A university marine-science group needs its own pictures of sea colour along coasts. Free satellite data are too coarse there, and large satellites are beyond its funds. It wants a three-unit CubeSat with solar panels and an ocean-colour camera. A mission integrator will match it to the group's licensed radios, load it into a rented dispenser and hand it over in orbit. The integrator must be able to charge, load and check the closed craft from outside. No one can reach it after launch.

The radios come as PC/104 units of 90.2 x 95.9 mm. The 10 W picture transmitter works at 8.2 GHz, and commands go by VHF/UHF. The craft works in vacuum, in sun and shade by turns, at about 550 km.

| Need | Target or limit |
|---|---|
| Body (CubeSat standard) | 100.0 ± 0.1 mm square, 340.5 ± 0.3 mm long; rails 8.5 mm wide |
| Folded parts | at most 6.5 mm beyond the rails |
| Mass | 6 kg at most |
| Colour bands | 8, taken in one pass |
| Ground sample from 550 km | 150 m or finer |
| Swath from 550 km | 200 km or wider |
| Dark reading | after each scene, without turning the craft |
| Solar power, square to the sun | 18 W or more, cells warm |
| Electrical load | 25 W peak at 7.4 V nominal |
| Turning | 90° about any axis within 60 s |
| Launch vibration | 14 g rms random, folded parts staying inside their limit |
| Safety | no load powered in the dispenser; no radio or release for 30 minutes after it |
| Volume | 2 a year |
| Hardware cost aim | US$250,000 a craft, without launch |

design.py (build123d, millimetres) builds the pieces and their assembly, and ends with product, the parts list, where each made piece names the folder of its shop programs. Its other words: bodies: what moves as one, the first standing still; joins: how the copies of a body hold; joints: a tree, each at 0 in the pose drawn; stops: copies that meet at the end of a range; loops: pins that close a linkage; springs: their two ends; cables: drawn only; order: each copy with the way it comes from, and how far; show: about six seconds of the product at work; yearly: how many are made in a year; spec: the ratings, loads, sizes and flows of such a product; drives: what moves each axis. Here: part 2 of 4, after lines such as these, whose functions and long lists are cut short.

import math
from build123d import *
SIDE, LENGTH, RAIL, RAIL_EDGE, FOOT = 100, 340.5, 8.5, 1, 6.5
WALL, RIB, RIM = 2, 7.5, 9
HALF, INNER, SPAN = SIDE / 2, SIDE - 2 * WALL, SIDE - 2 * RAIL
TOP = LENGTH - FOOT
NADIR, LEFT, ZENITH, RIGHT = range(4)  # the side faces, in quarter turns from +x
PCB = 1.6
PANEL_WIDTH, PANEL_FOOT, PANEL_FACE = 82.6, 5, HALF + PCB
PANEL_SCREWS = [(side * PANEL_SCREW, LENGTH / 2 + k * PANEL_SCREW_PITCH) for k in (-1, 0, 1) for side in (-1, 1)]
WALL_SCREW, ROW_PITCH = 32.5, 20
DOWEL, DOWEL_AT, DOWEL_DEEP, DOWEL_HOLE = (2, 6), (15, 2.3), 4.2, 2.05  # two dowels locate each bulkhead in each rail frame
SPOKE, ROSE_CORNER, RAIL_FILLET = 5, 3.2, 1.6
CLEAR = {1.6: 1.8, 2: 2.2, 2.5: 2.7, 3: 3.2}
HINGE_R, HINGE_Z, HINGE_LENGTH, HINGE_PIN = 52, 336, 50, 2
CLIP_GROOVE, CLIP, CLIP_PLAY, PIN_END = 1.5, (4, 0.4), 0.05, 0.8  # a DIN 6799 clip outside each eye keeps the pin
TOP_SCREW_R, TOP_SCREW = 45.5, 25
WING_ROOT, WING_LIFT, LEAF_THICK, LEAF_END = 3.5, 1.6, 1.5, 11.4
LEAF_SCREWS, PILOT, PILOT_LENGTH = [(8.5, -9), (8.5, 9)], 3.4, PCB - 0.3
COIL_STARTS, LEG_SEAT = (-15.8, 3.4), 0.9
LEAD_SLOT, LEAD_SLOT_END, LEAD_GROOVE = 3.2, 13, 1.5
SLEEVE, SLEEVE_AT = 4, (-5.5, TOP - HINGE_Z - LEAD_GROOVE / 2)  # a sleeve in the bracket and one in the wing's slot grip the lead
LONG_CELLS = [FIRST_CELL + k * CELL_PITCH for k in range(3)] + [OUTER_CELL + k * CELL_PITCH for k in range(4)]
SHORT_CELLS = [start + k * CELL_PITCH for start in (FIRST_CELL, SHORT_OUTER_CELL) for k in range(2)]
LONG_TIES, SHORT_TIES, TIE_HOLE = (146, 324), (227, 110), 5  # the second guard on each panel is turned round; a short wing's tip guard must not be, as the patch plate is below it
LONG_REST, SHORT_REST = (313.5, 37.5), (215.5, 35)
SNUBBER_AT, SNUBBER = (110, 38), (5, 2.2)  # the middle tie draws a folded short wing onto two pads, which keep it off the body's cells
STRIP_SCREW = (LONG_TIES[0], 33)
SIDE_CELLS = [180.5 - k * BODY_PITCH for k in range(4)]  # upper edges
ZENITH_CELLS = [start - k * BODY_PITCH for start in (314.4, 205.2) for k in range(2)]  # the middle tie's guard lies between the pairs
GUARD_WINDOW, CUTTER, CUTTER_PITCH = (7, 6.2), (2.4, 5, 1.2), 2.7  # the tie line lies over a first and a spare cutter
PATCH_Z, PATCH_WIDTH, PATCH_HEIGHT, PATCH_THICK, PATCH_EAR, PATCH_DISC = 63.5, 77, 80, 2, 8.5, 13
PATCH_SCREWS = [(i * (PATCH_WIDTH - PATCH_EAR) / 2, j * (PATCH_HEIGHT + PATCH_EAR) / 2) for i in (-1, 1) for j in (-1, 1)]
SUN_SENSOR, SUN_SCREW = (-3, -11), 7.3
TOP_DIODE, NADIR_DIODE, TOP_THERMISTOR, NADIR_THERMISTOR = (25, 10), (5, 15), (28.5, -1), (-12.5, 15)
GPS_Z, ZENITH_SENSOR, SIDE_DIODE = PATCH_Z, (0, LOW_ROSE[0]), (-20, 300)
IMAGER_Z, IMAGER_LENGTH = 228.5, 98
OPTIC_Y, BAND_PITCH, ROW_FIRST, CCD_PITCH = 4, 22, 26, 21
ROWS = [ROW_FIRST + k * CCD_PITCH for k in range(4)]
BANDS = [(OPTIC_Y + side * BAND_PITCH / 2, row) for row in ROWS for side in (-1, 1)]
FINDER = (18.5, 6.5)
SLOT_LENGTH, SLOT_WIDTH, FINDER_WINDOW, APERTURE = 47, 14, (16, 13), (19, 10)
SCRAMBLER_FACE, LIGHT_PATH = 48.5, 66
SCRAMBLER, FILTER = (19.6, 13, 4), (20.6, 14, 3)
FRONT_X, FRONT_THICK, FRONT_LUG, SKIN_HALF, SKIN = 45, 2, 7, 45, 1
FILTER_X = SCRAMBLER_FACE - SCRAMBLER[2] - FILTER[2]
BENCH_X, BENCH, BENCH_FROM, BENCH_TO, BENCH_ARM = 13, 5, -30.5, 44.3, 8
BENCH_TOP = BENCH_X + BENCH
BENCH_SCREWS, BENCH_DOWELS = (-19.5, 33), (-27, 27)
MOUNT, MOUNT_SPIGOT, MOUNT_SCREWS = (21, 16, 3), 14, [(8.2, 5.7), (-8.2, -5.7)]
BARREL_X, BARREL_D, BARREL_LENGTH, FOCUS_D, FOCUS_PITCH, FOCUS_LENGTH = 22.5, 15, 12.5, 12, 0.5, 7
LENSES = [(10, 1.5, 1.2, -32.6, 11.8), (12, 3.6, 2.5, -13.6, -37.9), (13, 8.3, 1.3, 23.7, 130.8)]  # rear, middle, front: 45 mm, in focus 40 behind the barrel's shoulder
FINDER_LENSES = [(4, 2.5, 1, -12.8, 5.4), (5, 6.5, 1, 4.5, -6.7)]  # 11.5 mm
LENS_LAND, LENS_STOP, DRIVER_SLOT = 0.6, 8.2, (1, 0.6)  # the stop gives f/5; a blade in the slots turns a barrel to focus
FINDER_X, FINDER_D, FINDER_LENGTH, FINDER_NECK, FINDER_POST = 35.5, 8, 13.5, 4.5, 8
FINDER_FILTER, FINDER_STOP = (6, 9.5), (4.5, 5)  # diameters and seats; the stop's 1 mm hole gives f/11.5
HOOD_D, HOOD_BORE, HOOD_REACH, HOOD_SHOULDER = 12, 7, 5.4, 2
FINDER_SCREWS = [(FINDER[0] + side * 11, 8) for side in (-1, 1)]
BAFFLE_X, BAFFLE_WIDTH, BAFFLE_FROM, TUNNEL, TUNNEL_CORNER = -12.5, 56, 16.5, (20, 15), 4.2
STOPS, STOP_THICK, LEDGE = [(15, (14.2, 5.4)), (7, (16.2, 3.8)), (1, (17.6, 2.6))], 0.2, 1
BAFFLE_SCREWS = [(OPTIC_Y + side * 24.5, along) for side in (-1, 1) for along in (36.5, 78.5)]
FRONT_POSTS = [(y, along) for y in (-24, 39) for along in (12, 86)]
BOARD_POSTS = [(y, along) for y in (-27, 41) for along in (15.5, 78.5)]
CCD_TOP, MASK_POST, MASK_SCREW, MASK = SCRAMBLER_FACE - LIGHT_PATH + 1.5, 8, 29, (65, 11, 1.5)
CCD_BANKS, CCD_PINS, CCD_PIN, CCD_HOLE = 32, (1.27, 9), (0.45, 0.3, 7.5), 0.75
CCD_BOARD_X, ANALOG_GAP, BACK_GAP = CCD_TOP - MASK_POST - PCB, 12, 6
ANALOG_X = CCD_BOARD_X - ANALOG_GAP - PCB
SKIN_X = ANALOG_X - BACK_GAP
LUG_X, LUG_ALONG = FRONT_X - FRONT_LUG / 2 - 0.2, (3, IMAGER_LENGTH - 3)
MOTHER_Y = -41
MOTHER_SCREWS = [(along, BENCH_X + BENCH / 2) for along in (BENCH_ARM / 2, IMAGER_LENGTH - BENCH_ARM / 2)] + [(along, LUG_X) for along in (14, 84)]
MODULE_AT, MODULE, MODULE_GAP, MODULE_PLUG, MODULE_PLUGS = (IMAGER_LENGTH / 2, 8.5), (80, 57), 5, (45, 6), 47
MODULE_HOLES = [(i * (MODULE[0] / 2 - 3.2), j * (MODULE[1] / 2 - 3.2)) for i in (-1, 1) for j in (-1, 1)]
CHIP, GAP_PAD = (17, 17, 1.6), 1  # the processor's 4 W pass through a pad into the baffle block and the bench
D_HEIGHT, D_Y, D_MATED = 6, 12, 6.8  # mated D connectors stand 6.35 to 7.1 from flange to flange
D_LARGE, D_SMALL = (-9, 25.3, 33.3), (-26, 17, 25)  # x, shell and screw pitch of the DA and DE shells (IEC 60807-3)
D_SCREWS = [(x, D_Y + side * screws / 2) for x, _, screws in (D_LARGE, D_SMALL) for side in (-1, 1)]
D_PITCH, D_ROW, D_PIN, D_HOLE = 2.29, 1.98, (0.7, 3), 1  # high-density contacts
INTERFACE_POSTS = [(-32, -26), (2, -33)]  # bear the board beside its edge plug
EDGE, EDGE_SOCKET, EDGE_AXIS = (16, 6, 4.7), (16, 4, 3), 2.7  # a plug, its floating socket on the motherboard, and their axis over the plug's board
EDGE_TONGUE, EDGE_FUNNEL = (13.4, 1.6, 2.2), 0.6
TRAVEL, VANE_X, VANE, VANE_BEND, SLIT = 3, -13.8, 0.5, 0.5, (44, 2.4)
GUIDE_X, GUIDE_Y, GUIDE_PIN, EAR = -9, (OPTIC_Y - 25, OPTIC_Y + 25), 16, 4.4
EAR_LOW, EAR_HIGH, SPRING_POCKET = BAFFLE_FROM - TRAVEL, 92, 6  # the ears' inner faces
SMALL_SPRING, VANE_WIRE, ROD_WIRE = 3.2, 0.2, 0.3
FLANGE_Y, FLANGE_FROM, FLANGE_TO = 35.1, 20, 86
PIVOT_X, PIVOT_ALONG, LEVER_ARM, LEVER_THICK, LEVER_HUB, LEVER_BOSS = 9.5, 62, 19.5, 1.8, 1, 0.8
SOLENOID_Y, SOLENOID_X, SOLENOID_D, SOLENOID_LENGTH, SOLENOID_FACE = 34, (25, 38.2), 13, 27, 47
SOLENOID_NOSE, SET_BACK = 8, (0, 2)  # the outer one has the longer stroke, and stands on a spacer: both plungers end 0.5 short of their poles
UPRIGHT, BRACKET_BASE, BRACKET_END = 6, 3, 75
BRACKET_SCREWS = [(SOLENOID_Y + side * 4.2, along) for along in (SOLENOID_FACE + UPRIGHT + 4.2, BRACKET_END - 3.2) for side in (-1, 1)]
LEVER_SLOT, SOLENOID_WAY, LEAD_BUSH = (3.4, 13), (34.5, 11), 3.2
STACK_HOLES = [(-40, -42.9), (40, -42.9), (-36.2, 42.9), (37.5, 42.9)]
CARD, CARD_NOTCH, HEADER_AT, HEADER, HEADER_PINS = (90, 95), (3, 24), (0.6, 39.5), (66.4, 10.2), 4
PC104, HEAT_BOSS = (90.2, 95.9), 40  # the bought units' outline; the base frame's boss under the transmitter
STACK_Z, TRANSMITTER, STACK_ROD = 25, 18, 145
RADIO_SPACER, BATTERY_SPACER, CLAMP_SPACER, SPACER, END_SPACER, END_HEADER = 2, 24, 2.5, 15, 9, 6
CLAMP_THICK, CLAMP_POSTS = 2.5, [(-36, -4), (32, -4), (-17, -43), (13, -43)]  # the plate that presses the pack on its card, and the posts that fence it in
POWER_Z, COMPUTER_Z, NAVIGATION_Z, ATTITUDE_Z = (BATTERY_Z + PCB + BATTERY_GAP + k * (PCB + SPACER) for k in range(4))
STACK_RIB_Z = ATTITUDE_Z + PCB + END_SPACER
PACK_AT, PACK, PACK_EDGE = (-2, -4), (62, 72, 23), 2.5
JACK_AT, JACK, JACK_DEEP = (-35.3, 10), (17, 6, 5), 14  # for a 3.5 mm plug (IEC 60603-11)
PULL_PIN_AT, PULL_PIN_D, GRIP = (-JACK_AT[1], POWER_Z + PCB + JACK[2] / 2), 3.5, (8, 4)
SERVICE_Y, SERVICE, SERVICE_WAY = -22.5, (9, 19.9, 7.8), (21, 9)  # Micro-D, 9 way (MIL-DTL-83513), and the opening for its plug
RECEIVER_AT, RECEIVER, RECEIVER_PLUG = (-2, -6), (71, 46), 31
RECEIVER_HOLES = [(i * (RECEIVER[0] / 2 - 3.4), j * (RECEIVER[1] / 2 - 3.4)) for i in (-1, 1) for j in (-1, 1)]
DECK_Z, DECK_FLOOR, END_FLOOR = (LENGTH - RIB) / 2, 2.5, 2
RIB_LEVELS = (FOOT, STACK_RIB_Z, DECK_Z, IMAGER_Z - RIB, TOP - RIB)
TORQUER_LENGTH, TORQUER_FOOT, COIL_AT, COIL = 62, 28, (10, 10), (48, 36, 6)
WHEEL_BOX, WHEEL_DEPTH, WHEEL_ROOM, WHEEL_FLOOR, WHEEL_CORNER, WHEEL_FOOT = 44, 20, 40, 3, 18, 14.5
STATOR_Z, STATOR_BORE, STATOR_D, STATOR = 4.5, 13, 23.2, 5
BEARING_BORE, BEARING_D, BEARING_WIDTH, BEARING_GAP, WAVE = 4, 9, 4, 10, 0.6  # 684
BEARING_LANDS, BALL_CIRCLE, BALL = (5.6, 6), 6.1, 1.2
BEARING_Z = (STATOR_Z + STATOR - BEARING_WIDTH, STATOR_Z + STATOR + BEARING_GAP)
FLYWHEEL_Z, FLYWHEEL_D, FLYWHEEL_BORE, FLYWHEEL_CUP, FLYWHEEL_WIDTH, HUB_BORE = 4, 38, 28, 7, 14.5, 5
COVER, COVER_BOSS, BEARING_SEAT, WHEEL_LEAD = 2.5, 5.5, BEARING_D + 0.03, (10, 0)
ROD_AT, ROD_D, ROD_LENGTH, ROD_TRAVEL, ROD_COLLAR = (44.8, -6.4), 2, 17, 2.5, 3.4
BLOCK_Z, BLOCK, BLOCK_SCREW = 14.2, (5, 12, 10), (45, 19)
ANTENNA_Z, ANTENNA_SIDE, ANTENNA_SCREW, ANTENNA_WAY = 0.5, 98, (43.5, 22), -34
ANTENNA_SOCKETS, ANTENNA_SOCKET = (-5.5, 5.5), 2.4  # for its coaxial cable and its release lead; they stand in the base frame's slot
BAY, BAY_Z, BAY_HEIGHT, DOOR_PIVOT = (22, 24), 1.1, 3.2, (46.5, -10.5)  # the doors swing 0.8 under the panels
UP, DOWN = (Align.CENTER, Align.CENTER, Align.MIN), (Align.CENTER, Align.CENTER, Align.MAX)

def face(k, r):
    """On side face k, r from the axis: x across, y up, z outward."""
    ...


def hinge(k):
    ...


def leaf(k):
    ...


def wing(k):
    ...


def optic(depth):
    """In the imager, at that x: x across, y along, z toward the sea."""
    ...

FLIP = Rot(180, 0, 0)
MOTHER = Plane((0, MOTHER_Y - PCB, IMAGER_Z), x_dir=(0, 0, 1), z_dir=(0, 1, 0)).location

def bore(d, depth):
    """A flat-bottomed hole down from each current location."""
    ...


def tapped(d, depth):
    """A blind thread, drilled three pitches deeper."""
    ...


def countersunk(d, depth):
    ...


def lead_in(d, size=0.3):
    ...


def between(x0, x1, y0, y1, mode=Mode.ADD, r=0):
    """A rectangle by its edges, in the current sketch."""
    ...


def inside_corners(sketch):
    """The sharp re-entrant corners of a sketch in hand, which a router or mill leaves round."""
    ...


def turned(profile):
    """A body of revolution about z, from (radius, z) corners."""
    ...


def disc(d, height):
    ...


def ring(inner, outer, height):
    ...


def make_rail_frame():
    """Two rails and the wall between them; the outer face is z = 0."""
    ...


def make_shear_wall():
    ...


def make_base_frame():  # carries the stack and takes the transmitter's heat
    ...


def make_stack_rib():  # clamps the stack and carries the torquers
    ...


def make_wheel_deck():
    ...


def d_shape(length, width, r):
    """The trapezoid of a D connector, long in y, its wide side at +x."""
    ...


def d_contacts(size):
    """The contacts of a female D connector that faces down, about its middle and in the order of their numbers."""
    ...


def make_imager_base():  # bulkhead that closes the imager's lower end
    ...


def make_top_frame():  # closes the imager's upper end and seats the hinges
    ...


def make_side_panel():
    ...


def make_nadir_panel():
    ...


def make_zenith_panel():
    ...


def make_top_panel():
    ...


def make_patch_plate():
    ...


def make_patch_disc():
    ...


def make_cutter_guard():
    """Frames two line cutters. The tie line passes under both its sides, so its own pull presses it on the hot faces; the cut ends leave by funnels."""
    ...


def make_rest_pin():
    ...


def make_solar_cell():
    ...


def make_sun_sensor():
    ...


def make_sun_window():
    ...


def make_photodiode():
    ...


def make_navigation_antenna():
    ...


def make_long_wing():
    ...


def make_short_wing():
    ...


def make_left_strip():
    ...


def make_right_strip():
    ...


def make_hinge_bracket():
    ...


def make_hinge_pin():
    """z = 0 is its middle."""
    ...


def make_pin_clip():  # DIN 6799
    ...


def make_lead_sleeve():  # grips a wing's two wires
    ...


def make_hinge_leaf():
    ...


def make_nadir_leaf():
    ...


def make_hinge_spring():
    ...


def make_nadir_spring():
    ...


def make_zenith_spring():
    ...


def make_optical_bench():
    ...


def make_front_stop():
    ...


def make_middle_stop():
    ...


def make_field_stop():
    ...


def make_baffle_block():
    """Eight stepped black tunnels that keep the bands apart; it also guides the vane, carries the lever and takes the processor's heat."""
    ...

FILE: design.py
def make_filter_plate():
    """The imager's front: eight apertures, each with a scrambler and a filter behind it. z = 0 is its inner face."""
    lip, back = SCRAMBLER_FACE - FRONT_X, FILTER_X - FRONT_X - 0.5
    wide = BAND_PITCH + FILTER[0] + 3.2
    with BuildPart() as part:
        with BuildSketch():
            between(-SKIN_HALF - SKIN, SKIN_HALF + SKIN, 0, IMAGER_LENGTH)
        extrude(amount=FRONT_THICK)
        with BuildSketch():
            between(OPTIC_Y - wide / 2, OPTIC_Y + wide / 2, 0.8, IMAGER_LENGTH - 0.8, r=4)
        extrude(amount=lip + 1)
        with BuildSketch():
            between(OPTIC_Y - wide / 2, OPTIC_Y + wide / 2, 0, IMAGER_LENGTH)
        extrude(amount=back)
        with BuildSketch() as lugs:  # for the skin and the motherboard
            between(MOTHER_Y, MOTHER_Y + FRONT_LUG, 0, IMAGER_LENGTH)
            for along in LUG_ALONG:
                between(-SKIN_HALF, MOTHER_Y, along - LUG_ALONG[0], along + LUG_ALONG[0])
                between(SKIN_HALF - FRONT_LUG, SKIN_HALF, along - LUG_ALONG[0], along + LUG_ALONG[0])
            fillet(inside_corners(lugs), 1.6)
        extrude(amount=-FRONT_LUG)
        for size, top in ((SCRAMBLER, lip), (FILTER, lip - SCRAMBLER[2])):
            with BuildSketch(Plane.XY.offset(top)):
                with Locations(*BANDS):
                    RectangleRounded(size[0] + 0.2, size[1] + 0.2, 2.1)
            extrude(amount=back - top, mode=Mode.SUBTRACT)
        with BuildSketch():
            with Locations(*BANDS):
                SlotOverall(*APERTURE)
            with Locations(FINDER):
                Circle(FINDER_D / 2)
        extrude(amount=lip + 2, both=True, mode=Mode.SUBTRACT)
        with Locations(*[(*p, FRONT_THICK) for p in FRONT_POSTS]):
            countersunk(2.5, FRONT_THICK)
        for side in (-1, 1):
            with Locations(*[Location((side * SKIN_HALF, along, LUG_X - FRONT_X), (0, side * 90, 0)) for along in LUG_ALONG]):
                tapped(2.5, 4)
        with Locations(*[Location((MOTHER_Y, along, LUG_X - FRONT_X), (0, -90, 0)) for along, _ in MOTHER_SCREWS[2:]]):
            bore(2.5, FRONT_LUG)
    return part.part


def glass(size):
    with BuildPart() as part:
        with BuildSketch():
            RectangleRounded(size[0], size[1], 2.1)
        extrude(amount=size[2])
    return part.part


def make_lens_mount():
    with BuildPart() as part:
        with BuildSketch():
            RectangleRounded(*MOUNT[:2], 1)
            with Locations(*MOUNT_SCREWS):
                Circle(1.1, mode=Mode.SUBTRACT)  # oversize, to centre the band
        extrude(amount=MOUNT[2])
        Cylinder(MOUNT_SPIGOT / 2, 3, align=DOWN)
        Hole(FOCUS_D / 2)  # M12 x 0.5, the S-mount thread
    return part.part


def stepped(seats, through, top):
    """A bore with a seat for each glass, as (radius, z) corners from the top down."""
    corners, z = [], top
    for d, seat, *_ in seats[::-1]:
        corners += [(d / 2 + 0.025, z), (d / 2 + 0.025, seat)]
        z = seat
    return corners + [(through / 2, z)]


BARREL_BORE = stepped([(9, 0.5), *LENSES], LENS_STOP, BARREL_LENGTH)
BARREL_BORE[:1] = [(BARREL_BORE[0][0] + 0.2, BARREL_LENGTH), (BARREL_BORE[0][0], BARREL_LENGTH - 0.4)]  # lead-in
BARREL_THROAT = [(5, -FOCUS_LENGTH), (5, -0.5), (LENS_STOP / 2, -0.5)]  # wider behind the stop, for the edge of the field
BARREL = [(FOCUS_D / 2 - 0.4, -FOCUS_LENGTH), (FOCUS_D / 2, 0.4 - FOCUS_LENGTH), (FOCUS_D / 2, -1.2), (FOCUS_D / 2 - 0.4, -1.2), (FOCUS_D / 2 - 0.4, 0), (BARREL_D / 2, 0), (BARREL_D / 2, BARREL_LENGTH - 0.3), (BARREL_D / 2 - 0.3, BARREL_LENGTH)]
FINDER_BORE = stepped(sorted([*FINDER_LENSES, FINDER_STOP, FINDER_FILTER]), 3, FINDER_LENGTH)
FINDER_HOOD = [(HOOD_BORE / 2, 0), (HOOD_BORE / 2, -HOOD_REACH), (HOOD_D / 2, -HOOD_REACH), (HOOD_D / 2, HOOD_SHOULDER)]
FINDER_BARREL = [(FINDER_D / 2 - 0.5, HOOD_SHOULDER), (FINDER_D / 2 - 0.5, FINDER_NECK), (FINDER_D / 2, FINDER_NECK), (FINDER_D / 2, FINDER_LENGTH - 0.4), (FINDER_D / 2 - 0.4, FINDER_LENGTH)]


def make_lens_barrel():
    with BuildPart() as part:
        add(turned(BARREL + BARREL_BORE + BARREL_THROAT[::-1]))
        with Locations(*[Location((BARREL_D / 2, 0, seat - 0.7), (0, 90, 0)) for _, seat, *_ in LENSES[1:]]):  # vents between the elements
            bore(0.8, 3)
        with Locations((0, 0, BARREL_LENGTH)):
            Box(DRIVER_SLOT[0], BARREL_D, DRIVER_SLOT[1], align=DOWN, mode=Mode.SUBTRACT)
    return part.part


def make_finder_barrel():
    with BuildPart() as part:
        add(turned(FINDER_HOOD + FINDER_BARREL + FINDER_BORE + [(FINDER_BORE[-1][0], 0)]))
        with Locations((0, 0, FINDER_LENGTH)):
            Box(DRIVER_SLOT[0], FINDER_D, DRIVER_SLOT[1], align=DOWN, mode=Mode.SUBTRACT)
    return part.part


def lens(d, seat, rim, *radii):
    """A lens with flat lands, on its seat in the barrel."""
    land = d / 2 - LENS_LAND
    front, back = (r - math.copysign(math.sqrt(r * r - land * land), r) for r in radii)
    with BuildPart() as part:
        with BuildSketch(Plane.XZ):
            with BuildLine():
                Polyline((land, 0), (d / 2, 0), (d / 2, rim), (land, rim))
                TangentArc((0, rim + front), (land, rim), tangent=(1, 0))
                TangentArc((0, -back), (land, 0), tangent=(1, 0))
                Line((0, -back), (0, rim + front))
            make_face()
        revolve(axis=Axis.Z)
    return Pos(0, 0, seat) * part.part


def ccd_pins():
    """About a CCD's middle, in the order of their numbers."""
    columns = [bank * CCD_BANKS / 2 + (n - 4.5) * CCD_PINS[0] for bank in (-1, 1) for n in range(10)]
    return [(side * -x, side * CCD_PINS[1] / 2) for side in (-1, 1) for x in columns]


def make_ccd():
    """Ceramic package on its pins; z = 0 is the board. Its face is bonded to its mask, which sets its height and tilt, before the pins are soldered."""
    with BuildPart() as part:
        with Locations((0, 0, MASK_POST - 3)):
            Box(50, 10, 3, align=UP)
            with Locations(*ccd_pins()):
                Box(*CCD_PIN, align=DOWN)
    return part.part


def make_slit_mask():
    with BuildPart() as part:
        with BuildSketch() as sketch:
            Rectangle(*MASK[:2])
            chamfer(sketch.vertices(), 2.5)
            SlotOverall(SLIT[0], 3, mode=Mode.SUBTRACT)
        extrude(amount=MASK[2])
        with Locations(*[(side * MASK_SCREW, 0, MASK[2]) for side in (-1, 1)]):
            countersunk(2, MASK[2])
    return part.part


VANE_FROM, VANE_TO, VANE_HIGH, VANE_GUIDE, VANE_SLOT = GUIDE_Y[0] - EAR / 2, FLANGE_Y - VANE_BEND, 7.3, 2.4, (3.6, 2.3)


def make_shutter_vane():
    """z = 0 is its underside, toward the CCDs."""
    outer, guide = VANE_BEND + VANE, GUIDE_X - VANE_X
    with BuildPart() as part:
        with BuildSketch():
            between(VANE_FROM, VANE_TO, EAR_LOW + VANE_BEND, EAR_HIGH - VANE_BEND)
            with Locations(*[(OPTIC_Y, row) for row in ROWS]):
                SlotOverall(*SLIT, mode=Mode.SUBTRACT)
        extrude(amount=VANE)
        for y in GUIDE_Y:
            for at, way in ((EAR_LOW + VANE_BEND, -1), (EAR_HIGH - VANE_BEND, 1)):
                extrude(upstand(Plane.YZ.offset(y - EAR / 2), at, way, VANE, VANE_BEND, VANE_HIGH), amount=EAR, dir=(1, 0, 0))
        extrude(upstand(Plane.XZ.offset(-FLANGE_FROM), VANE_TO, 1, VANE, VANE_BEND, VANE_HIGH), amount=FLANGE_TO - FLANGE_FROM, dir=(0, 1, 0))
        with Locations(*[Location((y, 0, guide), (90, 0, 0)) for y in GUIDE_Y]):
            bore(VANE_GUIDE, IMAGER_LENGTH)
        with BuildSketch(Plane.YZ.offset(FLANGE_Y)):
            with Locations((PIVOT_ALONG, PIVOT_X - LEVER_ARM - VANE_X)):
                SlotOverall(*VANE_SLOT, rotation=90)
        extrude(amount=outer, mode=Mode.SUBTRACT)
    return part.part


def upstand(plane, at, way, thick, radius, high):
    """The section of a flange bent up from a sheet's edge at `at`, outward along `way`."""
    with BuildSketch(plane) as sketch:
        with Locations((at, thick + radius)):
            Circle(thick + radius)
            Circle(radius, mode=Mode.SUBTRACT)
        between(at, at + way * (thick + radius), 0, thick + radius, Mode.INTERSECT)
        between(at + way * radius, at + way * (thick + radius), thick + radius, high)
    return sketch.sketch


def make_vane_spring():
    return ring(SMALL_SPRING - 2 * VANE_WIRE, SMALL_SPRING, TRAVEL + SPRING_POCKET)


def make_shutter_lever():
    """Pivot at the origin; the plungers pull at +x, the vane hangs at -x."""
    with BuildPart() as part:
        with BuildSketch(Plane.XY.offset(LEVER_HUB)) as sketch:
            between(-LEVER_ARM - 2.3, SOLENOID_X[1] - PIVOT_X + 3.2, -2.3, 2.3, r=1.5)
            Circle(3.2)
            fillet([v for v in sketch.vertices() if abs(v.X) < 4 and abs(v.Y) > 1], 1.6)
            with Locations(*[(x - PIVOT_X + 0.15, 0) for x in SOLENOID_X]):
                SlotOverall(2.6, 1.6, mode=Mode.SUBTRACT)
        extrude(amount=LEVER_THICK)
        Cylinder(2.7, LEVER_HUB, align=UP)
        Hole(1.525)
        with Locations((-LEVER_ARM, 0, LEVER_HUB)):
            Cylinder(1.9, LEVER_BOSS, align=DOWN)
            Hole(0.8)  # M1.6, for the vane pin
    return part.part


def make_solenoid_bracket():
    """z = 0 lies on the bench."""
    with BuildPart() as part:
        with BuildSketch():
            between(-SOLENOID_D / 2, SOLENOID_D / 2, SOLENOID_FACE, BRACKET_END)
            with Locations((0, PIVOT_ALONG)):
                SlotOverall(*LEVER_SLOT[::-1], rotation=90, mode=Mode.SUBTRACT)
            with Locations(*[(y - SOLENOID_Y, along) for y, along in BRACKET_SCREWS]):
                Circle(CLEAR[2] / 2, mode=Mode.SUBTRACT)
        extrude(amount=BRACKET_BASE)
        with BuildSketch(Plane.XZ.offset(-SOLENOID_FACE)):
            between(-SOLENOID_D / 2, SOLENOID_D / 2, 0, SOLENOID_X[1] - BENCH_TOP)
            with Locations((0, SOLENOID_X[1] - BENCH_TOP)):
                Circle(SOLENOID_D / 2)
            with Locations(*[(0, x - BENCH_TOP) for x in SOLENOID_X]):
                Circle(3, mode=Mode.SUBTRACT)  # M6 x 0.5
        extrude(amount=-UPRIGHT)
    return part.part


def make_solenoid():
    return turned([(0, -SOLENOID_LENGTH), (SOLENOID_D / 2, -SOLENOID_LENGTH), (SOLENOID_D / 2, 0), (3, 0), (3, SOLENOID_NOSE), (2.05, SOLENOID_NOSE), (2.05, -15), (0, -15)])


def make_plunger():
    """Origin at its clevis pin."""
    with BuildPart() as part:
        with Locations((0, 0, 2.5)):
            Cylinder(2, 29.5, align=DOWN)
            Box(4, LEVER_THICK + 0.2, 6.5, align=DOWN, mode=Mode.SUBTRACT)
        with Locations(Rot(90, 0, 0)):
            Hole(0.75)
    return part.part


SKIN_GAP, SKIN_HOLE, SKIN_SEAM = 0.2, 2.9, 7
SKIN_HIGH = FRONT_X - SKIN_X + SKIN - SKIN_GAP


def skin(way):
    """One side of the imager's skin, with its share of the back; z = 0 is the back's outside."""
    with BuildPart() as part:
        with BuildSketch():
            between(SKIN_SEAM + way * 0.05, way * (SKIN_HALF - SKIN), SKIN_GAP, IMAGER_LENGTH - SKIN_GAP)
            with Locations(*BOARD_POSTS):
                Circle(SKIN_HOLE / 2, mode=Mode.SUBTRACT)
        extrude(amount=SKIN)
        extrude(upstand(Plane.XZ.offset(-SKIN_GAP), way * (SKIN_HALF - SKIN), way, SKIN, SKIN, SKIN_HIGH), amount=IMAGER_LENGTH - 2 * SKIN_GAP, dir=(0, 1, 0))
        with Locations(*[Location((0, along, LUG_X - SKIN_X + SKIN), (0, 90, 0)) for along in LUG_ALONG]):
            Hole(SKIN_HOLE / 2)
    return part.part


def make_left_skin():
    return skin(1)


def make_right_skin():
    return skin(-1)


def plain_board(x0, x1, y0, y1, holes):
    with BuildPart() as part:
        with BuildSketch():
            between(x0, x1, y0, y1, r=1.5)
            with Locations(*holes):
                Circle(CLEAR[2.5] / 2, mode=Mode.SUBTRACT)
        extrude(amount=PCB)
    return part.part


def ccd_card():
    return plain_board(BENCH_FROM, BENCH_TO, 11.5, IMAGER_LENGTH - 0.5, BOARD_POSTS)


def make_ccd_board():
    with BuildPart() as part:
        add(ccd_card())
        with Locations(*[(OPTIC_Y + x, row + y) for row in ROWS for x, y in ccd_pins()]):
            Hole(CCD_HOLE / 2)
    return part.part


def make_analog_board():
    return plain_board(MOTHER_Y + 0.5, BENCH_TO, 0.5, IMAGER_LENGTH - 0.5, BOARD_POSTS)


def make_finder_board():
    return plain_board(FINDER[0] - 15, FINDER[0] + 15, 0.3, 17.5, FINDER_SCREWS)


def interface_card():
    return plain_board(ANALOG_X + PCB + 0.5, 8, MOTHER_Y + 0.5, 42, INTERFACE_POSTS)


def make_interface_board():
    with BuildPart() as part:
        add(interface_card())
        with Locations(*D_SCREWS):
            Hole(CLEAR[3] / 2)
        with Locations(*[(size[0] + x, D_Y + y) for size in (D_LARGE, D_SMALL) for x, y in d_contacts(size)]):
            Hole(D_HOLE / 2)
    return part.part


def make_motherboard():
    with BuildPart() as part:
        add(plain_board(0.5, IMAGER_LENGTH - 0.5, -42, FRONT_X - 0.3, MOTHER_SCREWS))
        with BuildSketch():  # the filter plate's lugs pass here
            with Locations((0, FRONT_X), (IMAGER_LENGTH, FRONT_X)):
                RectangleRounded(16.4, 2 * FRONT_LUG + 1.4, 1)
        extrude(amount=PCB, mode=Mode.SUBTRACT)
    return part.part


def make_processor_module():
    """z = 0 is the motherboard, on which its two mezzanine plugs stand."""
    with BuildPart() as part:
        with BuildSketch(Plane.XY.offset(MODULE_GAP)):
            RectangleRounded(*MODULE, 2)
            with Locations(*MODULE_HOLES):
                Circle(CLEAR[2.5] / 2, mode=Mode.SUBTRACT)
        extrude(amount=PCB)
        with GridLocations(0, MODULE_PLUGS, 1, 2):
            Box(*MODULE_PLUG, MODULE_GAP, align=UP)
        with Locations((0, 0, MODULE_GAP + PCB)):
            Box(*CHIP, align=UP)
            with Locations((20, -7), (20, 7), (-22, 12)):
                Box(13, 9, 1.1, align=UP)
            with Locations((-28, -10), (-20, -10), (-28, -2)):
                Box(5, 5, 2.5, align=UP)
    return part.part


def make_finder_sensor():
    with BuildPart() as part:
        Box(11.4, 11.4, 2.2, align=UP)
        with Locations((0, 0, 2.2)):
            Box(7.5, 7.5, 0.6, align=DOWN, mode=Mode.SUBTRACT)
    return part.part


def d_socket(size):
    """A board-mounted female D connector with threaded bushes; z = 0 is its flange, the shell points down."""
    _, shell, screws = size
    with BuildPart() as part:
        with BuildSketch():
            RectangleRounded(12.5, screws + 5.8, 1)
        extrude(amount=1)
        with BuildSketch():
            RectangleRounded(9, screws + 5, 1)
        extrude(amount=D_HEIGHT)
        extrude(d_shape(shell, 8, 2), amount=-6)
        with Locations(*[(0, side * screws / 2, D_HEIGHT) for side in (-1, 1)]):
            bore(2.5, D_HEIGHT)
        with Locations(*[(*p, D_HEIGHT) for p in d_contacts(size)]):
            Cylinder(D_PIN[0] / 2, D_PIN[1], align=UP)
    return part.part


def make_edge_plug():
    """z = 0 is its board; its tongue points to -y."""
    with BuildPart() as part:
        Box(*EDGE, align=UP)
        with BuildSketch(Plane.XZ.offset(EDGE[1] / 2)):
            with Locations((0, EDGE_AXIS)):
                Rectangle(*EDGE_TONGUE[:2])
        extrude(amount=EDGE_TONGUE[2])
        chamfer(part.edges().group_by(Axis.Y)[0], 0.4)
    return part.part


def make_edge_socket():
    """z = 0 is the motherboard."""
    length, width = (size + 0.1 for size in EDGE_TONGUE[:2])
    with BuildPart() as part:
        Box(*EDGE_SOCKET, align=UP)
        with Locations((0, 0, EDGE_SOCKET[2])):
            Box(length, width, EDGE_TONGUE[2] + 0.3, align=DOWN, mode=Mode.SUBTRACT)
        chamfer(part.faces().sort_by(Axis.Z)[-1].inner_wires()[0].edges(), EDGE_FUNNEL)
    return part.part


def make_harness_plug():
    """The mating D plug with its hood; z = 0 is its flange."""
    _, shell, screws = D_LARGE
    with BuildPart() as part:
        with BuildSketch():
            RectangleRounded(12.5, screws + 5.8, 1)
            with GridLocations(0, screws, 1, 2):
                Circle(CLEAR[2.5] / 2, mode=Mode.SUBTRACT)
        extrude(amount=-1)
        extrude(d_shape(shell + 1.4, 9.2, 2.6), amount=5.5)
        extrude(Pos(0, 0, 0.5) * d_shape(shell + 0.2, 8.2, 2.1), amount=5, mode=Mode.SUBTRACT)
        with BuildSketch():
            RectangleRounded(11, shell, 2)
        extrude(amount=-10)
    return part.part


def block(length, width, height):
    with BuildPart() as part:
        Box(length, width, height, align=UP)
    return part.part


# ---------------------------------------------------------------- reaction wheels and torquers
def make_wheel_housing():
    top = STATOR_Z + STATOR
    with BuildPart() as part:
        with BuildSketch():
            RectangleRounded(WHEEL_BOX, WHEEL_BOX, 4)
        extrude(amount=WHEEL_DEPTH)
        with Locations((0, 0, WHEEL_DEPTH)):
            bore(WHEEL_ROOM, WHEEL_DEPTH - WHEEL_FLOOR)
        Cylinder(STATOR_BORE / 2 + 1.5, STATOR_Z, align=UP)
        Cylinder(STATOR_BORE / 2 - 0.02, top, align=UP)
        with Locations((0, 0, top)):
            bore(BEARING_SEAT, BEARING_WIDTH)
            lead_in(BEARING_SEAT)
            bore(7.4, top)
        with Locations((*WHEEL_LEAD, WHEEL_FLOOR)):
            bore(LEAD_BUSH, WHEEL_FLOOR)
        with Locations((0, 0, WHEEL_DEPTH)):
            with GridLocations(2 * WHEEL_CORNER, 2 * WHEEL_CORNER, 2, 2):
                tapped(2, 4.3)
        with Locations(*[Pos(side * WHEEL_CORNER, side * WHEEL_CORNER) * FLIP for side in (-1, 1)]):  # it lies on its back
            tapped(2.5, 4.3)
        with Locations(*[Location((side * WHEEL_FOOT, -WHEEL_BOX / 2, WHEEL_DEPTH / 2), (90, 0, 0)) for side in (-1, 1)]):  # or stands on its side
            tapped(2.5, 4.3)
    return part.part


def make_wheel_cover():
    """z = 0 lies on the housing; the spigot centres its bearing."""
    with BuildPart() as part:
        with BuildSketch():
            RectangleRounded(WHEEL_BOX, WHEEL_BOX, 4)
        extrude(amount=COVER)
        Cylinder(WHEEL_ROOM / 2 - 0.02, 1, align=DOWN)
        Cylinder(7, COVER_BOSS, align=UP)
        with Locations(Pos(0, 0, -1) * FLIP):
            bore(BEARING_SEAT, BEARING_Z[1] + BEARING_WIDTH + WAVE - WHEEL_DEPTH + 1)
            lead_in(BEARING_SEAT)
            bore(3, COVER_BOSS + 1)  # vent
        with Locations((0, 0, COVER)):
            with GridLocations(2 * WHEEL_CORNER, 2 * WHEEL_CORNER, 2, 2):
                countersunk(2, COVER)
    return part.part


HUB_LEAD_IN = 0.25
FLYWHEEL = [(FLYWHEEL_D / 2 - 0.4, 0), (FLYWHEEL_D / 2, 0.4), (FLYWHEEL_D / 2, FLYWHEEL_WIDTH - 0.4), (FLYWHEEL_D / 2 - 0.4, FLYWHEEL_WIDTH)]
FLYWHEEL_INSIDE = [(FLYWHEEL_BORE / 2 + 0.3, 0), (FLYWHEEL_BORE / 2, 0.3), (FLYWHEEL_BORE / 2, FLYWHEEL_CUP), (HUB_BORE / 2 + HUB_LEAD_IN, FLYWHEEL_CUP), (HUB_BORE / 2, FLYWHEEL_CUP + HUB_LEAD_IN)]


def make_flywheel():
    """It is pressed onto its shaft as far as the collar."""
    return turned(FLYWHEEL + [(HUB_BORE / 2, FLYWHEEL_WIDTH)] + FLYWHEEL_INSIDE[::-1])


# The journals are ground to 4, +0 -0.005: a line fit, which leaves the bearings their radial play.
# The shaft ends 0.15 short of the cover, which stops it before a launch load can flatten the wave washer
SEAT_D, SHOULDER_D, SHAFT_COLLAR, RELIEF, END_PLAY, SHAFT_CHAMFER = HUB_BORE + 0.02, 5.2, (7, 1), (0.5, 0.15), 0.15, 0.3  # a relief's width and depth
SEAT_FROM, SEAT_TO = FLYWHEEL_Z + FLYWHEEL_CUP - BEARING_Z[0], BEARING_WIDTH + BEARING_GAP
SHAFT_LENGTH = SEAT_TO + BEARING_WIDTH + WAVE - END_PLAY
SHAFT_ROUNDS = [(BEARING_BORE, 0, BEARING_WIDTH), (SHOULDER_D, BEARING_WIDTH, SEAT_FROM - SHAFT_COLLAR[1]), (SHAFT_COLLAR[0], SEAT_FROM - SHAFT_COLLAR[1], SEAT_FROM), (SEAT_D, SEAT_FROM, SEAT_TO), (BEARING_BORE, SEAT_TO, SHAFT_LENGTH)]
SHAFT_RELIEFS = [(BEARING_BORE, BEARING_WIDTH - RELIEF[0]), (SEAT_D, SEAT_FROM), (BEARING_BORE, SEAT_TO)]  # the round that each lies in, and where it begins


def make_wheel_shaft():
    """z = 0 is its end in the housing's bearing."""
    with BuildPart() as part:
        with BuildSketch(Plane.XZ) as sketch:
            for d, start, end in SHAFT_ROUNDS:
                between(0, d / 2, start, end)
            for d, start in SHAFT_RELIEFS:
                between(d / 2 - RELIEF[1], d / 2, start, start + RELIEF[0], Mode.SUBTRACT)
            ends = sketch.vertices().group_by(Axis.Y)
            chamfer([ends[k].sort_by(Axis.X)[-1] for k in (0, -1)], SHAFT_CHAMFER)
        revolve(axis=Axis.Z)
    return part.part


def bearing_ring(bore_d, outside, ball, mode):
    with BuildPart() as part:
        with BuildSketch(Plane.XZ):
            between(bore_d / 2, outside / 2, 0, BEARING_WIDTH)
            with Locations((BALL_CIRCLE / 2, BEARING_WIDTH / 2)):
                Circle(ball / 2, mode=mode)
        revolve(axis=Axis.Z)
    return part.part


def make_outer_ring():
    return bearing_ring(BEARING_LANDS[1], BEARING_D, BALL, Mode.ADD)


def make_inner_ring():
    return bearing_ring(BEARING_BORE, BEARING_LANDS[0], BALL + 0.04, Mode.SUBTRACT)


def make_stator():
    with BuildPart() as part:
        Cylinder(STATOR_BORE / 2 + 1.2, STATOR, align=UP)
        with PolarLocations((STATOR_D + STATOR_BORE) / 4, 9):  # nine wound teeth
            Box(3.8, 3.8, STATOR, align=UP)
        with BuildSketch():
            Circle(STATOR_D / 2)
            Circle(STATOR_D / 2 - 0.7, mode=Mode.SUBTRACT)
            with PolarLocations(STATOR_D / 2, 9, start_angle=20):
                Rectangle(3, 1.2, mode=Mode.SUBTRACT)
        extrude(amount=STATOR)
        Hole(STATOR_BORE / 2)
    return part.part

def make_torquer_rod():
    """A wound core between two feet; z = 0 is their underside."""
    with BuildPart() as part:
        with Locations((0, 0, 5)):
            Cylinder(4.5, 2 * TORQUER_FOOT - 5, rotation=(0, 90, 0))
        with GridLocations(2 * TORQUER_FOOT, 0, 2, 1):
            Box(TORQUER_LENGTH - 2 * TORQUER_FOOT, 10, 10, align=UP)
        with Locations(*[Pos(side * TORQUER_FOOT, 0) * FLIP for side in (-1, 1)]):
            bore(2.5, 4.5)
    return part.part


def make_torquer_coil():
    with BuildPart() as part:
        with BuildSketch():
            RectangleRounded(COIL[0], COIL[0], 11)
            RectangleRounded(COIL[1], COIL[1], 5)
            RectangleRounded(COIL[1], COIL[1], 5, mode=Mode.SUBTRACT)
        extrude(amount=COIL[2])
    return part.part


# ---------------------------------------------------------------- bus
def card_outline(size=CARD):
    with BuildSketch() as sketch:
        RectangleRounded(*size, 2)
        with GridLocations(CARD[0], 0, 2, 1):
            RectangleRounded(2 * CARD_NOTCH[0], CARD_NOTCH[1], 1.5, mode=Mode.SUBTRACT)
        with Locations(*STACK_HOLES):
            Circle(CLEAR[3] / 2, mode=Mode.SUBTRACT)
    return sketch.sketch


def card():
    with BuildPart() as part:
        extrude(card_outline(), amount=PCB)
    return part.part


def make_battery_board():
    with BuildPart() as part:
        add(card())
        with Locations(*CLAMP_POSTS):
            Hole(CLEAR[2.5] / 2)
    return part.part


def make_battery_clamp():
    """Lies on the stack's four rods and on four posts, and presses the pack on its card through a foam pad."""
    with BuildPart() as part:
        with BuildSketch():
            RectangleRounded(CARD[0] - 2, CARD[1] - 1, 2)
            with GridLocations(CARD[0], 0, 2, 1):  # cable ways
                RectangleRounded(11, 2 * (STACK_HOLES[2][1] - 6), 2, mode=Mode.SUBTRACT)
            between(HEADER_AT[0] - HEADER[0] / 2 - 0.5, HEADER_AT[0] + HEADER[0] / 2 + 0.5, HEADER_AT[1] - HEADER[1] / 2 - 0.8, CARD[1], Mode.SUBTRACT, 1)
            with Locations(*STACK_HOLES):
                Circle(CLEAR[3] / 2, mode=Mode.SUBTRACT)
        extrude(amount=CLAMP_THICK)
        with Locations(*[(*p, CLAMP_THICK) for p in CLAMP_POSTS]):
            countersunk(2.5, CLAMP_THICK)
    return part.part


def make_power_board():
    with BuildPart() as part:
        add(card())
        with Locations(*[(JACK_AT[0] + peg, JACK_AT[1]) for peg in (-2.5, 4.5)]):  # the pull-pin jack's pegs
            Hole(0.85)
    return part.part


def make_computer_board():
    return card()


def make_navigation_board():
    return card()


def make_attitude_board():
    return card()


def pin_rows(length, socket=False):
    wide = 1 if socket else 0.64
    with GridLocations(0, 2.54, 1, 4):
        Box(25 * 2.54 + wide, wide, length, align=DOWN, mode=Mode.SUBTRACT if socket else Mode.ADD)


def stack_header(gap, mated=True):
    """Two 2 x 26 stack-through sockets side by side, at 2.54."""
    body = gap - HEADER_PINS
    with BuildPart() as part:
        Box(*HEADER, body, align=UP)
        with Locations((0, 0, gap if mated else body)):  # with the next card's pins, or open
            pin_rows(HEADER_PINS, socket=not mated)
    return part.part


def make_transmitter():
    with BuildPart() as part:
        extrude(card_outline(PC104), amount=TRANSMITTER)
        with Locations((*HEADER_AT, TRANSMITTER)):  # its stack socket, sunk in the lid, takes supply and data from the radio's pins
            Box(*HEADER, 0.5, align=DOWN, mode=Mode.SUBTRACT)
            pin_rows(HEADER_PINS + 1.5, socket=True)
        with Locations((0, -5, TRANSMITTER)):
            Box(66, 66, 1, align=DOWN, mode=Mode.SUBTRACT)
    return part.part


def make_radio():
    with BuildPart() as part:
        extrude(card_outline(PC104), amount=PCB)
        with Locations(*STACK_HOLES):
            Cylinder(2.5, PCB + SPACER, align=UP)
            Hole(CLEAR[3] / 2)
        with Locations(HEADER_AT):
            Box(*HEADER, PCB + SPACER, align=UP)
            pin_rows(RADIO_SPACER + HEADER_PINS + 0.5)
        with Locations((-17, -5), (17, -5)):
            Box(32, 66, 10, align=UP)
    return part.part


def make_navigation_receiver():
    """z = 0 is the carrier board, on which its 2 x 10 plug stands."""
    with BuildPart() as part:
        with BuildSketch(Plane.XY.offset(MODULE_GAP)):
            RectangleRounded(*RECEIVER, 1)
            with Locations(*RECEIVER_HOLES):
                Circle(CLEAR[2.5] / 2, mode=Mode.SUBTRACT)
        extrude(amount=PCB)
        with Locations((RECEIVER_PLUG, 0)):
            Box(4, 20, MODULE_GAP, align=UP)
        with Locations((0, 0, MODULE_GAP + PCB)):
            Box(54, 42, 3.5, align=UP)
            with Locations((-RECEIVER_PLUG - 1, 0)):  # coaxial socket
                Box(5, 3.5, 3.5, align=UP)
    return part.part


def make_battery_pack():
    with BuildPart() as part:
        Box(*PACK, align=UP)
        fillet(part.edges().filter_by(Axis.Y), PACK_EDGE)
    return part.part


def make_service_socket():
    """A right-angle Micro-D with its jack posts; the origin is on the board, under its flange's face, and it opens toward -x."""
    with BuildPart() as part:
        Box(*SERVICE, align=(Align.MIN, Align.CENTER, Align.MIN))
        with BuildSketch(Plane.YZ):
            with Locations((0, SERVICE[2] / 2)):
                RectangleRounded(10.2, 6.3, 2.2)
                RectangleRounded(8.6, 4.8, 1.6, mode=Mode.SUBTRACT)
                with GridLocations(14.35, 0, 2, 1):
                    RegularPolygon(1.6, 6, major_radius=False, rotation=30)
                    Circle(0.9, mode=Mode.SUBTRACT)
        extrude(amount=-4.7)
    return part.part


def make_pin_jack():
    """It opens toward -x; z = 0 is the board. Its tip spring lies in the pin's neck."""
    mouth = Plane((-JACK[0] / 2, 0, JACK[2] / 2), x_dir=(0, 1, 0), z_dir=(-1, 0, 0))
    with BuildPart() as part:
        with BuildSketch():
            between(2.5 - JACK[0] / 2, JACK[0] / 2, -JACK[1] / 2, JACK[1] / 2)
        extrude(amount=JACK[2])
        with Locations(mouth):
            Cylinder(JACK[2] / 2, 2.5, align=DOWN)
            bore(PULL_PIN_D + 0.05, JACK_DEEP + 0.5)
    return part.part


PIN_TIP = -(PANEL_FACE + JACK_AT[0] - JACK[0] / 2 + JACK_DEEP)
PULL_PIN_NECK = [(1.5, PIN_TIP + 1.6), (1.25, PIN_TIP + 3), (1.25, PIN_TIP + 3.6), (PULL_PIN_D / 2, PIN_TIP + 4.4)]
PULL_PIN = [(0, PIN_TIP), (0.7, PIN_TIP), (1.5, PIN_TIP + 1.2), *PULL_PIN_NECK, (PULL_PIN_D / 2, 0), (GRIP[0] / 2, 0), (GRIP[0] / 2, GRIP[1] - 0.4), (GRIP[0] / 2 - 0.4, GRIP[1]), (0, GRIP[1])]


def make_pull_pin():
    """Remove before flight: a 3.5 mm plug's tip on a shank that reaches the jack. z = 0 lies on the panel."""
    with BuildPart() as part:
        add(turned(PULL_PIN))
        with Locations(Location((0, 0, GRIP[1] / 2), (0, 90, 0))):  # for the streamer's ring
            Hole(0.8)
    return part.part


COLLAR_Z = FOOT + ROD_TRAVEL
SEPARATION_ROD = [(0, 0), (ROD_D / 2 - 0.3, 0), (ROD_D / 2, 0.3), (ROD_D / 2, COLLAR_Z), (ROD_COLLAR / 2, COLLAR_Z), (ROD_COLLAR / 2, COLLAR_Z + 1), (ROD_D / 2, COLLAR_Z + 1), (ROD_D / 2, ROD_LENGTH - 0.3), (ROD_D / 2 - 0.3, ROD_LENGTH), (0, ROD_LENGTH)]
SWITCH = (2.7, 8.2, 6.3)


def make_separation_rod():
    return turned(SEPARATION_ROD)


def make_rod_spring():
    return ring(SMALL_SPRING - 2 * ROD_WIRE, SMALL_SPRING, BLOCK_Z - COLLAR_Z - 1)


def make_switch_block():
    """Sits in a rail's angle, guides the rod and holds its switch. The rod runs along y, through the origin."""
    back, wall = INNER / 2 - ROD_AT[0], ROD_AT[1] + WALL
    with BuildPart() as part:
        with BuildSketch(Plane.XY.offset(back)):
            between(wall, wall + BLOCK[1], 0, BLOCK[2])
        extrude(amount=-BLOCK[0])
        with BuildSketch(Plane.XY.offset(SWITCH[0] / 2)):
            between(-1.1, BLOCK[1], 2, 2 * BLOCK[2], r=1.1)
        extrude(amount=-BLOCK[0], mode=Mode.SUBTRACT)
        with Locations(Rot(90, 0, 0)):
            bore(ROD_D + 0.1, 3.2)
        with Locations(Location((wall, BLOCK_SCREW[1] - BLOCK_Z, BLOCK_SCREW[0] - ROD_AT[0]), (0, -90, 0))):
            bore(2, -wall)
    return part.part


def make_separation_switch():
    """The origin is the tip of its button, pressed to 0.4 short of its end; it closes when the rod has come out 1.6."""
    with BuildPart() as part:
        with Locations((0, SWITCH[1] / 2 - 1, 0.4)):
            Box(*SWITCH, align=UP)
        Cylinder(0.6, 0.4, align=UP)
    return part.part


def make_antenna_module():
    """Four bays, each with a coiled tape whip behind a door; z = 0 is the floor of the product."""
    with BuildPart() as part:
        with BuildSketch(Plane.XY.offset(ANTENNA_Z)):
            Rectangle(ANTENNA_SIDE, ANTENNA_SIDE)
            with GridLocations(SIDE, SIDE, 2, 2):
                Rectangle(2 * (RAIL + RAIL_FILLET), 2 * RAIL + 0.6, mode=Mode.SUBTRACT)
        extrude(amount=FOOT - ANTENNA_Z)
        with BuildSketch(Plane.XY.offset(BAY_Z)):
            with PolarLocations(ANTENNA_SIDE / 2, 4):
                Rectangle(2 * BAY[0], BAY[1])
        extrude(amount=BAY_HEIGHT, mode=Mode.SUBTRACT)
        with Locations((ANTENNA_WAY, ANTENNA_SOCKETS[0], FOOT)):
            Cylinder(1.75, ANTENNA_SOCKET, align=UP)
        with Locations((ANTENNA_WAY, ANTENNA_SOCKETS[1], FOOT)):
            Box(3, 5, ANTENNA_SOCKET, align=UP)
        for k in range(4):
            with Locations(Rot(0, 0, 90 * k)):
                with Locations((*DOOR_PIVOT, BAY_Z)):
                    Cylinder(0.5, BAY_HEIGHT, align=UP)
                with Locations((DOOR_PIVOT[0] - 0.5, BAY[1] / 2 - 0.5, BAY_Z)):  # the shut door's ledge
                    Box(2, 1, BAY_HEIGHT, align=UP)
                with Locations(Pos(*ANTENNA_SCREW, ANTENNA_Z) * FLIP):
                    countersunk(2.5, FOOT)
    return part.part


def make_antenna_door():
    with BuildPart() as part:
        with BuildSketch():
            Circle(1.3)
            between(0.5, 1.5, 0, BAY[1] / 2 - DOOR_PIVOT[1] - 0.3)
            Circle(0.55, mode=Mode.SUBTRACT)
        extrude(amount=BAY_HEIGHT - 0.2)
    return part.part


# ---------------------------------------------------------------- standard parts
def shank(d, length):
    return [(0, -length), (0.38 * d, -length), (d / 2, 0.12 * d - length)]


def with_socket(profile, across):
    top = max(z for _, z in profile)
    with BuildPart() as part:
        add(turned(profile))
        with BuildSketch(Plane.XY.offset(top)):
            RegularPolygon(across / 2, 6, major_radius=False)
        extrude(amount=-0.6 * across, mode=Mode.SUBTRACT)
    return part.part


def countersunk_screw(d, length):  # ISO 10642
    return with_socket(shank(d, length) + [(d / 2, -0.62 * d), (1.12 * d, 0), (0, 0)], 0.6 * d)


def button_screw(length):  # ISO 7380 M2.5
    return with_socket(shank(2.5, length) + [(1.25, 0), (2.35, 0), (2.35, 0.2), (2.1, 0.6), (1.6, 1.05), (0.95, 1.4), (0, 1.4)], 1.5)


def cap_screw(d, length, head, high):  # ISO 4762 and low heads
    return with_socket(shank(d, length) + [(d / 2, 0), (head / 2, 0), (head / 2, 0.9 * high), (head / 2 - 0.1 * high, high), (0, high)], min(0.75 * d, 2 * high))


def shoulder_screw(d, length, shoulder, grip, head, high):
    return with_socket(shank(d, length) + [(d / 2, 0), (shoulder / 2, 0), (shoulder / 2, grip), (head / 2, grip), (head / 2, grip + high), (0, grip + high)], 0.75 * d)


def dowel(d, length):  # ISO 2338
    return turned([(0, 0), (0.4 * d, 0), (d / 2, 0.1 * d), (d / 2, length - 0.1 * d), (0.4 * d, length), (0, length)])


def nut(d, across, high):  # ISO 4032
    with BuildPart() as part:
        with BuildSketch():
            RegularPolygon(across / 2, 6, major_radius=False)
            Circle(d / 2, mode=Mode.SUBTRACT)
        extrude(amount=high)
    return part.part


STUD = 4.5


def standoff(length):
    """Male-female M2.5; z = 0 is its shoulder."""
    with BuildPart() as part:
        with BuildSketch():
            RegularPolygon(2.25, 6, major_radius=False, rotation=30)
        extrude(amount=length)
        Cylinder(1.25, STUD, align=DOWN)
        with Locations((0, 0, length)):
            bore(2.5, min(length - 1, 6))
    return part.part


if __name__ == "__main__":
    SIDES, ENDS = (LEFT, RIGHT), (NADIR, ZENITH)
    ALONG_PIN = Rot(-90, 0, 0)
    cell, sunk_6, button_4, button_6, button_8 = make_solar_cell(), countersunk_screw(2.5, 6), button_screw(4), button_screw(6), button_screw(8)
    sunk_10, small_sunk_5, small_sunk_6, wing_screw, cap_2, cap_16 = countersunk_screw(2.5, 10), countersunk_screw(2, 5), countersunk_screw(2, 6), cap_screw(2, 2.5, 5, 0.5), cap_screw(2, 6, 3.8, 2), cap_screw(1.6, 6, 3, 1.6)
    rail_frame, shear_wall, side_panel, guard, rest_pin = make_rail_frame(), make_shear_wall(), make_side_panel(), make_cutter_guard(), make_rest_pin()
    long_wing, short_wing, left_strip, right_strip = make_long_wing(), make_short_wing(), make_left_strip(), make_right_strip()
    bracket, plain_leaf, hinge_pin, clip, pin_6 = make_hinge_bracket(), make_hinge_leaf(), make_hinge_pin(), make_pin_clip(), dowel(*DOWEL)
    long_spring, nadir_spring, zenith_spring, sun_sensor = make_hinge_spring(), make_nadir_spring(), make_zenith_spring(), make_sun_sensor()
    housing, cover, flywheel, stator = make_wheel_housing(), make_wheel_cover(), make_flywheel(), make_stator()
    mount, barrel, ccd, mask, short_standoff = make_lens_mount(), make_lens_barrel(), make_ccd(), make_slit_mask(), standoff(BACK_GAP)
    torquer, solenoid, plunger, header, door, switch_block = make_torquer_rod(), make_solenoid(), make_plunger(), stack_header(SPACER), make_antenna_door(), make_switch_block()
    shaft, outer_ring, inner_ring = make_wheel_shaft(), make_outer_ring(), make_inner_ring()
    sleeve, edge_plug, front_stop, middle_stop, field_stop = make_lead_sleeve(), make_edge_plug(), make_front_stop(), make_middle_stop(), make_field_stop()
    barrels = [optic(BARREL_X) * Pos(*p) for p in BANDS]
    finder, patch, top_panel = optic(FINDER_X) * Pos(*FINDER), face(NADIR, PANEL_FACE) * Pos(0, PATCH_Z), Pos(0, 0, TOP + PCB)
    ccd_board, module, stack_rib = optic(CCD_BOARD_X + PCB), MOTHER * Pos(*MODULE_AT, PCB), Pos(0, 0, STACK_RIB_Z)
    plungers = [Pos(x, SOLENOID_Y, IMAGER_Z + PIVOT_ALONG) for x in SOLENOID_X]
    plug, receiver = Pos(D_LARGE[0], D_Y, IMAGER_Z - D_MATED), Pos(*RECEIVER_AT, NAVIGATION_Z + PCB)
    sun_sensors = [top_panel * Pos(*SUN_SENSOR), face(ZENITH, PANEL_FACE) * Pos(*ZENITH_SENSOR)]
    photodiodes = [top_panel * Pos(*TOP_DIODE), *[face(k, PANEL_FACE) * Pos(*(SIDE_DIODE if k in SIDES else NADIR_DIODE)) for k in range(4)]]
    assembly = Compound(children=[
        *[face(k, HALF) * rail_frame for k in SIDES],  # Rail frame
        *[face(k, HALF) * shear_wall for k in ENDS],  # Shear wall
        Pos(0, 0, FOOT) * make_base_frame(),  # Base frame-1
        stack_rib * make_stack_rib(),  # Stack rib-1
        Pos(0, 0, DECK_Z) * make_wheel_deck(),  # Wheel deck-1
        Pos(0, 0, IMAGER_Z - RIB) * make_imager_base(),  # Imager base-1
        Pos(0, 0, TOP - RIB) * make_top_frame(),  # Top frame-1
        *[face(k, HALF) * Pos(side * WALL_SCREW, z + RIB / 2) * sunk_6 for k in range(4) for z in RIB_LEVELS for side in (-1, 1)],  # Wall screw
        *[face(k, INNER / 2 - DOWEL_DEEP) * Pos(side * DOWEL_AT[0], z + DOWEL_AT[1]) * pin_6 for k in SIDES for z in RIB_LEVELS for side in (-1, 1)],  # Frame dowel
        *[face(k, HALF) * side_panel for k in SIDES],  # Side panel
        face(NADIR, HALF) * make_nadir_panel(),  # Nadir panel-1
        face(ZENITH, HALF) * make_zenith_panel(),  # Zenith panel-1
        Pos(0, 0, TOP) * make_top_panel(),  # Top panel-1
        *[face(k, PANEL_FACE) * Pos(*p) * button_8 for k in range(4) for p in PANEL_SCREWS],  # Panel screw
        *[Rot(0, 0, 90 * k) * top_panel * Pos(TOP_SCREW_R, side * TOP_SCREW) * button_8 for k in range(4) for side in (-1, 1)],  # Top screw
        *[face(k, PANEL_FACE) * Pos(0, z) * Rot(0, 0, -90) * cell for k, tops in ((LEFT, SIDE_CELLS), (RIGHT, SIDE_CELLS), (ZENITH, ZENITH_CELLS)) for z in tops],  # Body cell
        *[face(k, PANEL_FACE) * Pos(0, HINGE_Z - tie) * Rot(0, 0, 180 * n) * guard for k in range(4) for n, tie in enumerate(LONG_TIES if k in SIDES else SHORT_TIES)],  # Cutter guard
        *[face(k, PANEL_FACE) * Pos(side * CUTTER_PITCH / 2, HINGE_Z - tie) * block(*CUTTER) for k in range(4) for tie in (LONG_TIES if k in SIDES else SHORT_TIES) for side in (-1, 1)],  # Line cutter
        *[face(k, PANEL_FACE) * Pos(side * rest[1], HINGE_Z - rest[0]) * rest_pin for k, rest in enumerate((SHORT_REST, LONG_REST) * 2) for side in (-1, 1)],  # Rest pin
        patch * make_patch_plate(),  # Patch plate-1
        patch * Pos(0, 0, PATCH_THICK) * make_patch_disc(),  # Patch disc-1
        *[patch * Pos(*p, PATCH_THICK) * cap_2 for p in PATCH_SCREWS],  # Patch screw
        *[place * sun_sensor for place in sun_sensors],  # Sun sensor
        *[place * Pos(0, 0, 2.6) * make_sun_window() for place in sun_sensors],  # Sun window
        *[place * Pos(side * SUN_SCREW, 0, 1.2) * cap_screw(1.6, 5, 3, 1.6) for place in sun_sensors for side in (-1, 1)],  # Sensor screw
        *[place * Pos(side * SUN_SCREW, 0, -PCB) * FLIP * nut(1.6, 3.2, 1.3) for place in sun_sensors for side in (-1, 1)],  # Sensor nut
        *[place * make_photodiode() for place in photodiodes],  # Photodiode
        face(ZENITH, PANEL_FACE) * Pos(0, GPS_Z) * make_navigation_antenna(),  # Navigation antenna-1
        *[hinge(k) * bracket for k in range(4)],  # Hinge bracket
        *[hinge(k) * Pos(SLEEVE_AT[0], 0, SLEEVE_AT[1]) * sleeve for k in range(4)],  # Lead sleeve
        *[wing(k) * Pos(WING_ROOT + SLEEVE, 0, LEAD_GROOVE / 2) * sleeve for k in range(4)],  # Wing sleeve
        leaf(NADIR) * make_nadir_leaf(),  # Nadir leaf-1
        *[leaf(k) * plain_leaf for k in (LEFT, ZENITH, RIGHT)],  # Hinge leaf
        *[hinge(k) * ALONG_PIN * hinge_pin for k in range(4)],  # Hinge pin
        *[hinge(k) * Pos(0, side * (HINGE_LENGTH / 2 + CLIP_PLAY + CLIP[1] / 2)) * ALONG_PIN * Pos(0, 0, -CLIP[1] / 2) * Rot(0, 0, 90) * clip for k in range(4) for side in (-1, 1)],  # Pin clip
        *[hinge(NADIR) * Pos(0, y) * nadir_spring for y in COIL_STARTS],  # Nadir spring
        *[hinge(ZENITH) * Pos(0, y) * zenith_spring for y in COIL_STARTS],  # Zenith spring
        *[hinge(k) * Pos(0, y) * long_spring for k in SIDES for y in COIL_STARTS],  # Hinge spring
        *[wing(k) * long_wing for k in SIDES],  # Long wing
        *[wing(k) * short_wing for k in ENDS],  # Short wing
        *[wing(k) * Pos(SNUBBER_AT[0], side * SNUBBER_AT[1]) * FLIP * disc(*SNUBBER) for k in ENDS for side in (-1, 1)],  # Snubber
        *[wing(k) * Pos(x, 0, PCB) * cell for k in range(4) for x in (LONG_CELLS if k in SIDES else SHORT_CELLS)],  # Wing cell
        *[wing(k) * Pos(*p, PCB) * wing_screw for k in range(4) for p in LEAF_SCREWS],  # Wing screw
        *[wing(k) * Pos(0, 0, PCB) * left_strip for k in SIDES],  # Left strip
        *[wing(k) * Pos(0, 0, PCB) * right_strip for k in SIDES],  # Right strip
        *[wing(k) * Pos(STRIP_SCREW[0], side * STRIP_SCREW[1]) * FLIP * wing_screw for k in SIDES for side in (-1, 1)],  # Strip screw
        optic(BENCH_X) * make_optical_bench(),  # Optical bench-1
        *[Pos(BENCH_X + BENCH / 2, y, z) * turn * button_6 for z, turn in ((IMAGER_Z - END_FLOOR, FLIP), (TOP - RIB + END_FLOOR, Rot())) for y in BENCH_SCREWS],  # Bench screw
        *[Pos(BENCH_X + BENCH / 2, y, IMAGER_Z + along) * pin_6 for along in (DOWEL_DEEP - DOWEL[1], IMAGER_LENGTH - DOWEL_DEEP) for y in BENCH_DOWELS],  # Bench dowel
        optic(BENCH_X) * Pos(*SOLENOID_WAY) * ring(2.4, LEAD_BUSH - 0.05, BENCH),  # Lead bush-1
        optic(BAFFLE_X) * make_baffle_block(),  # Baffle block-1
        *[optic(BAFFLE_X + STOPS[0][0]) * Pos(*p) * front_stop for p in BANDS],  # Front stop
        *[optic(BAFFLE_X + STOPS[1][0]) * Pos(*p) * middle_stop for p in BANDS],  # Middle stop
        *[optic(BAFFLE_X + STOPS[2][0]) * Pos(*p) * field_stop for p in BANDS],  # Field stop
        *[optic(BENCH_TOP) * Pos(*p) * sunk_10 for p in BAFFLE_SCREWS],  # Baffle screw
        *[optic(BENCH_TOP) * Pos(*p) * mount for p in BANDS],  # Lens mount
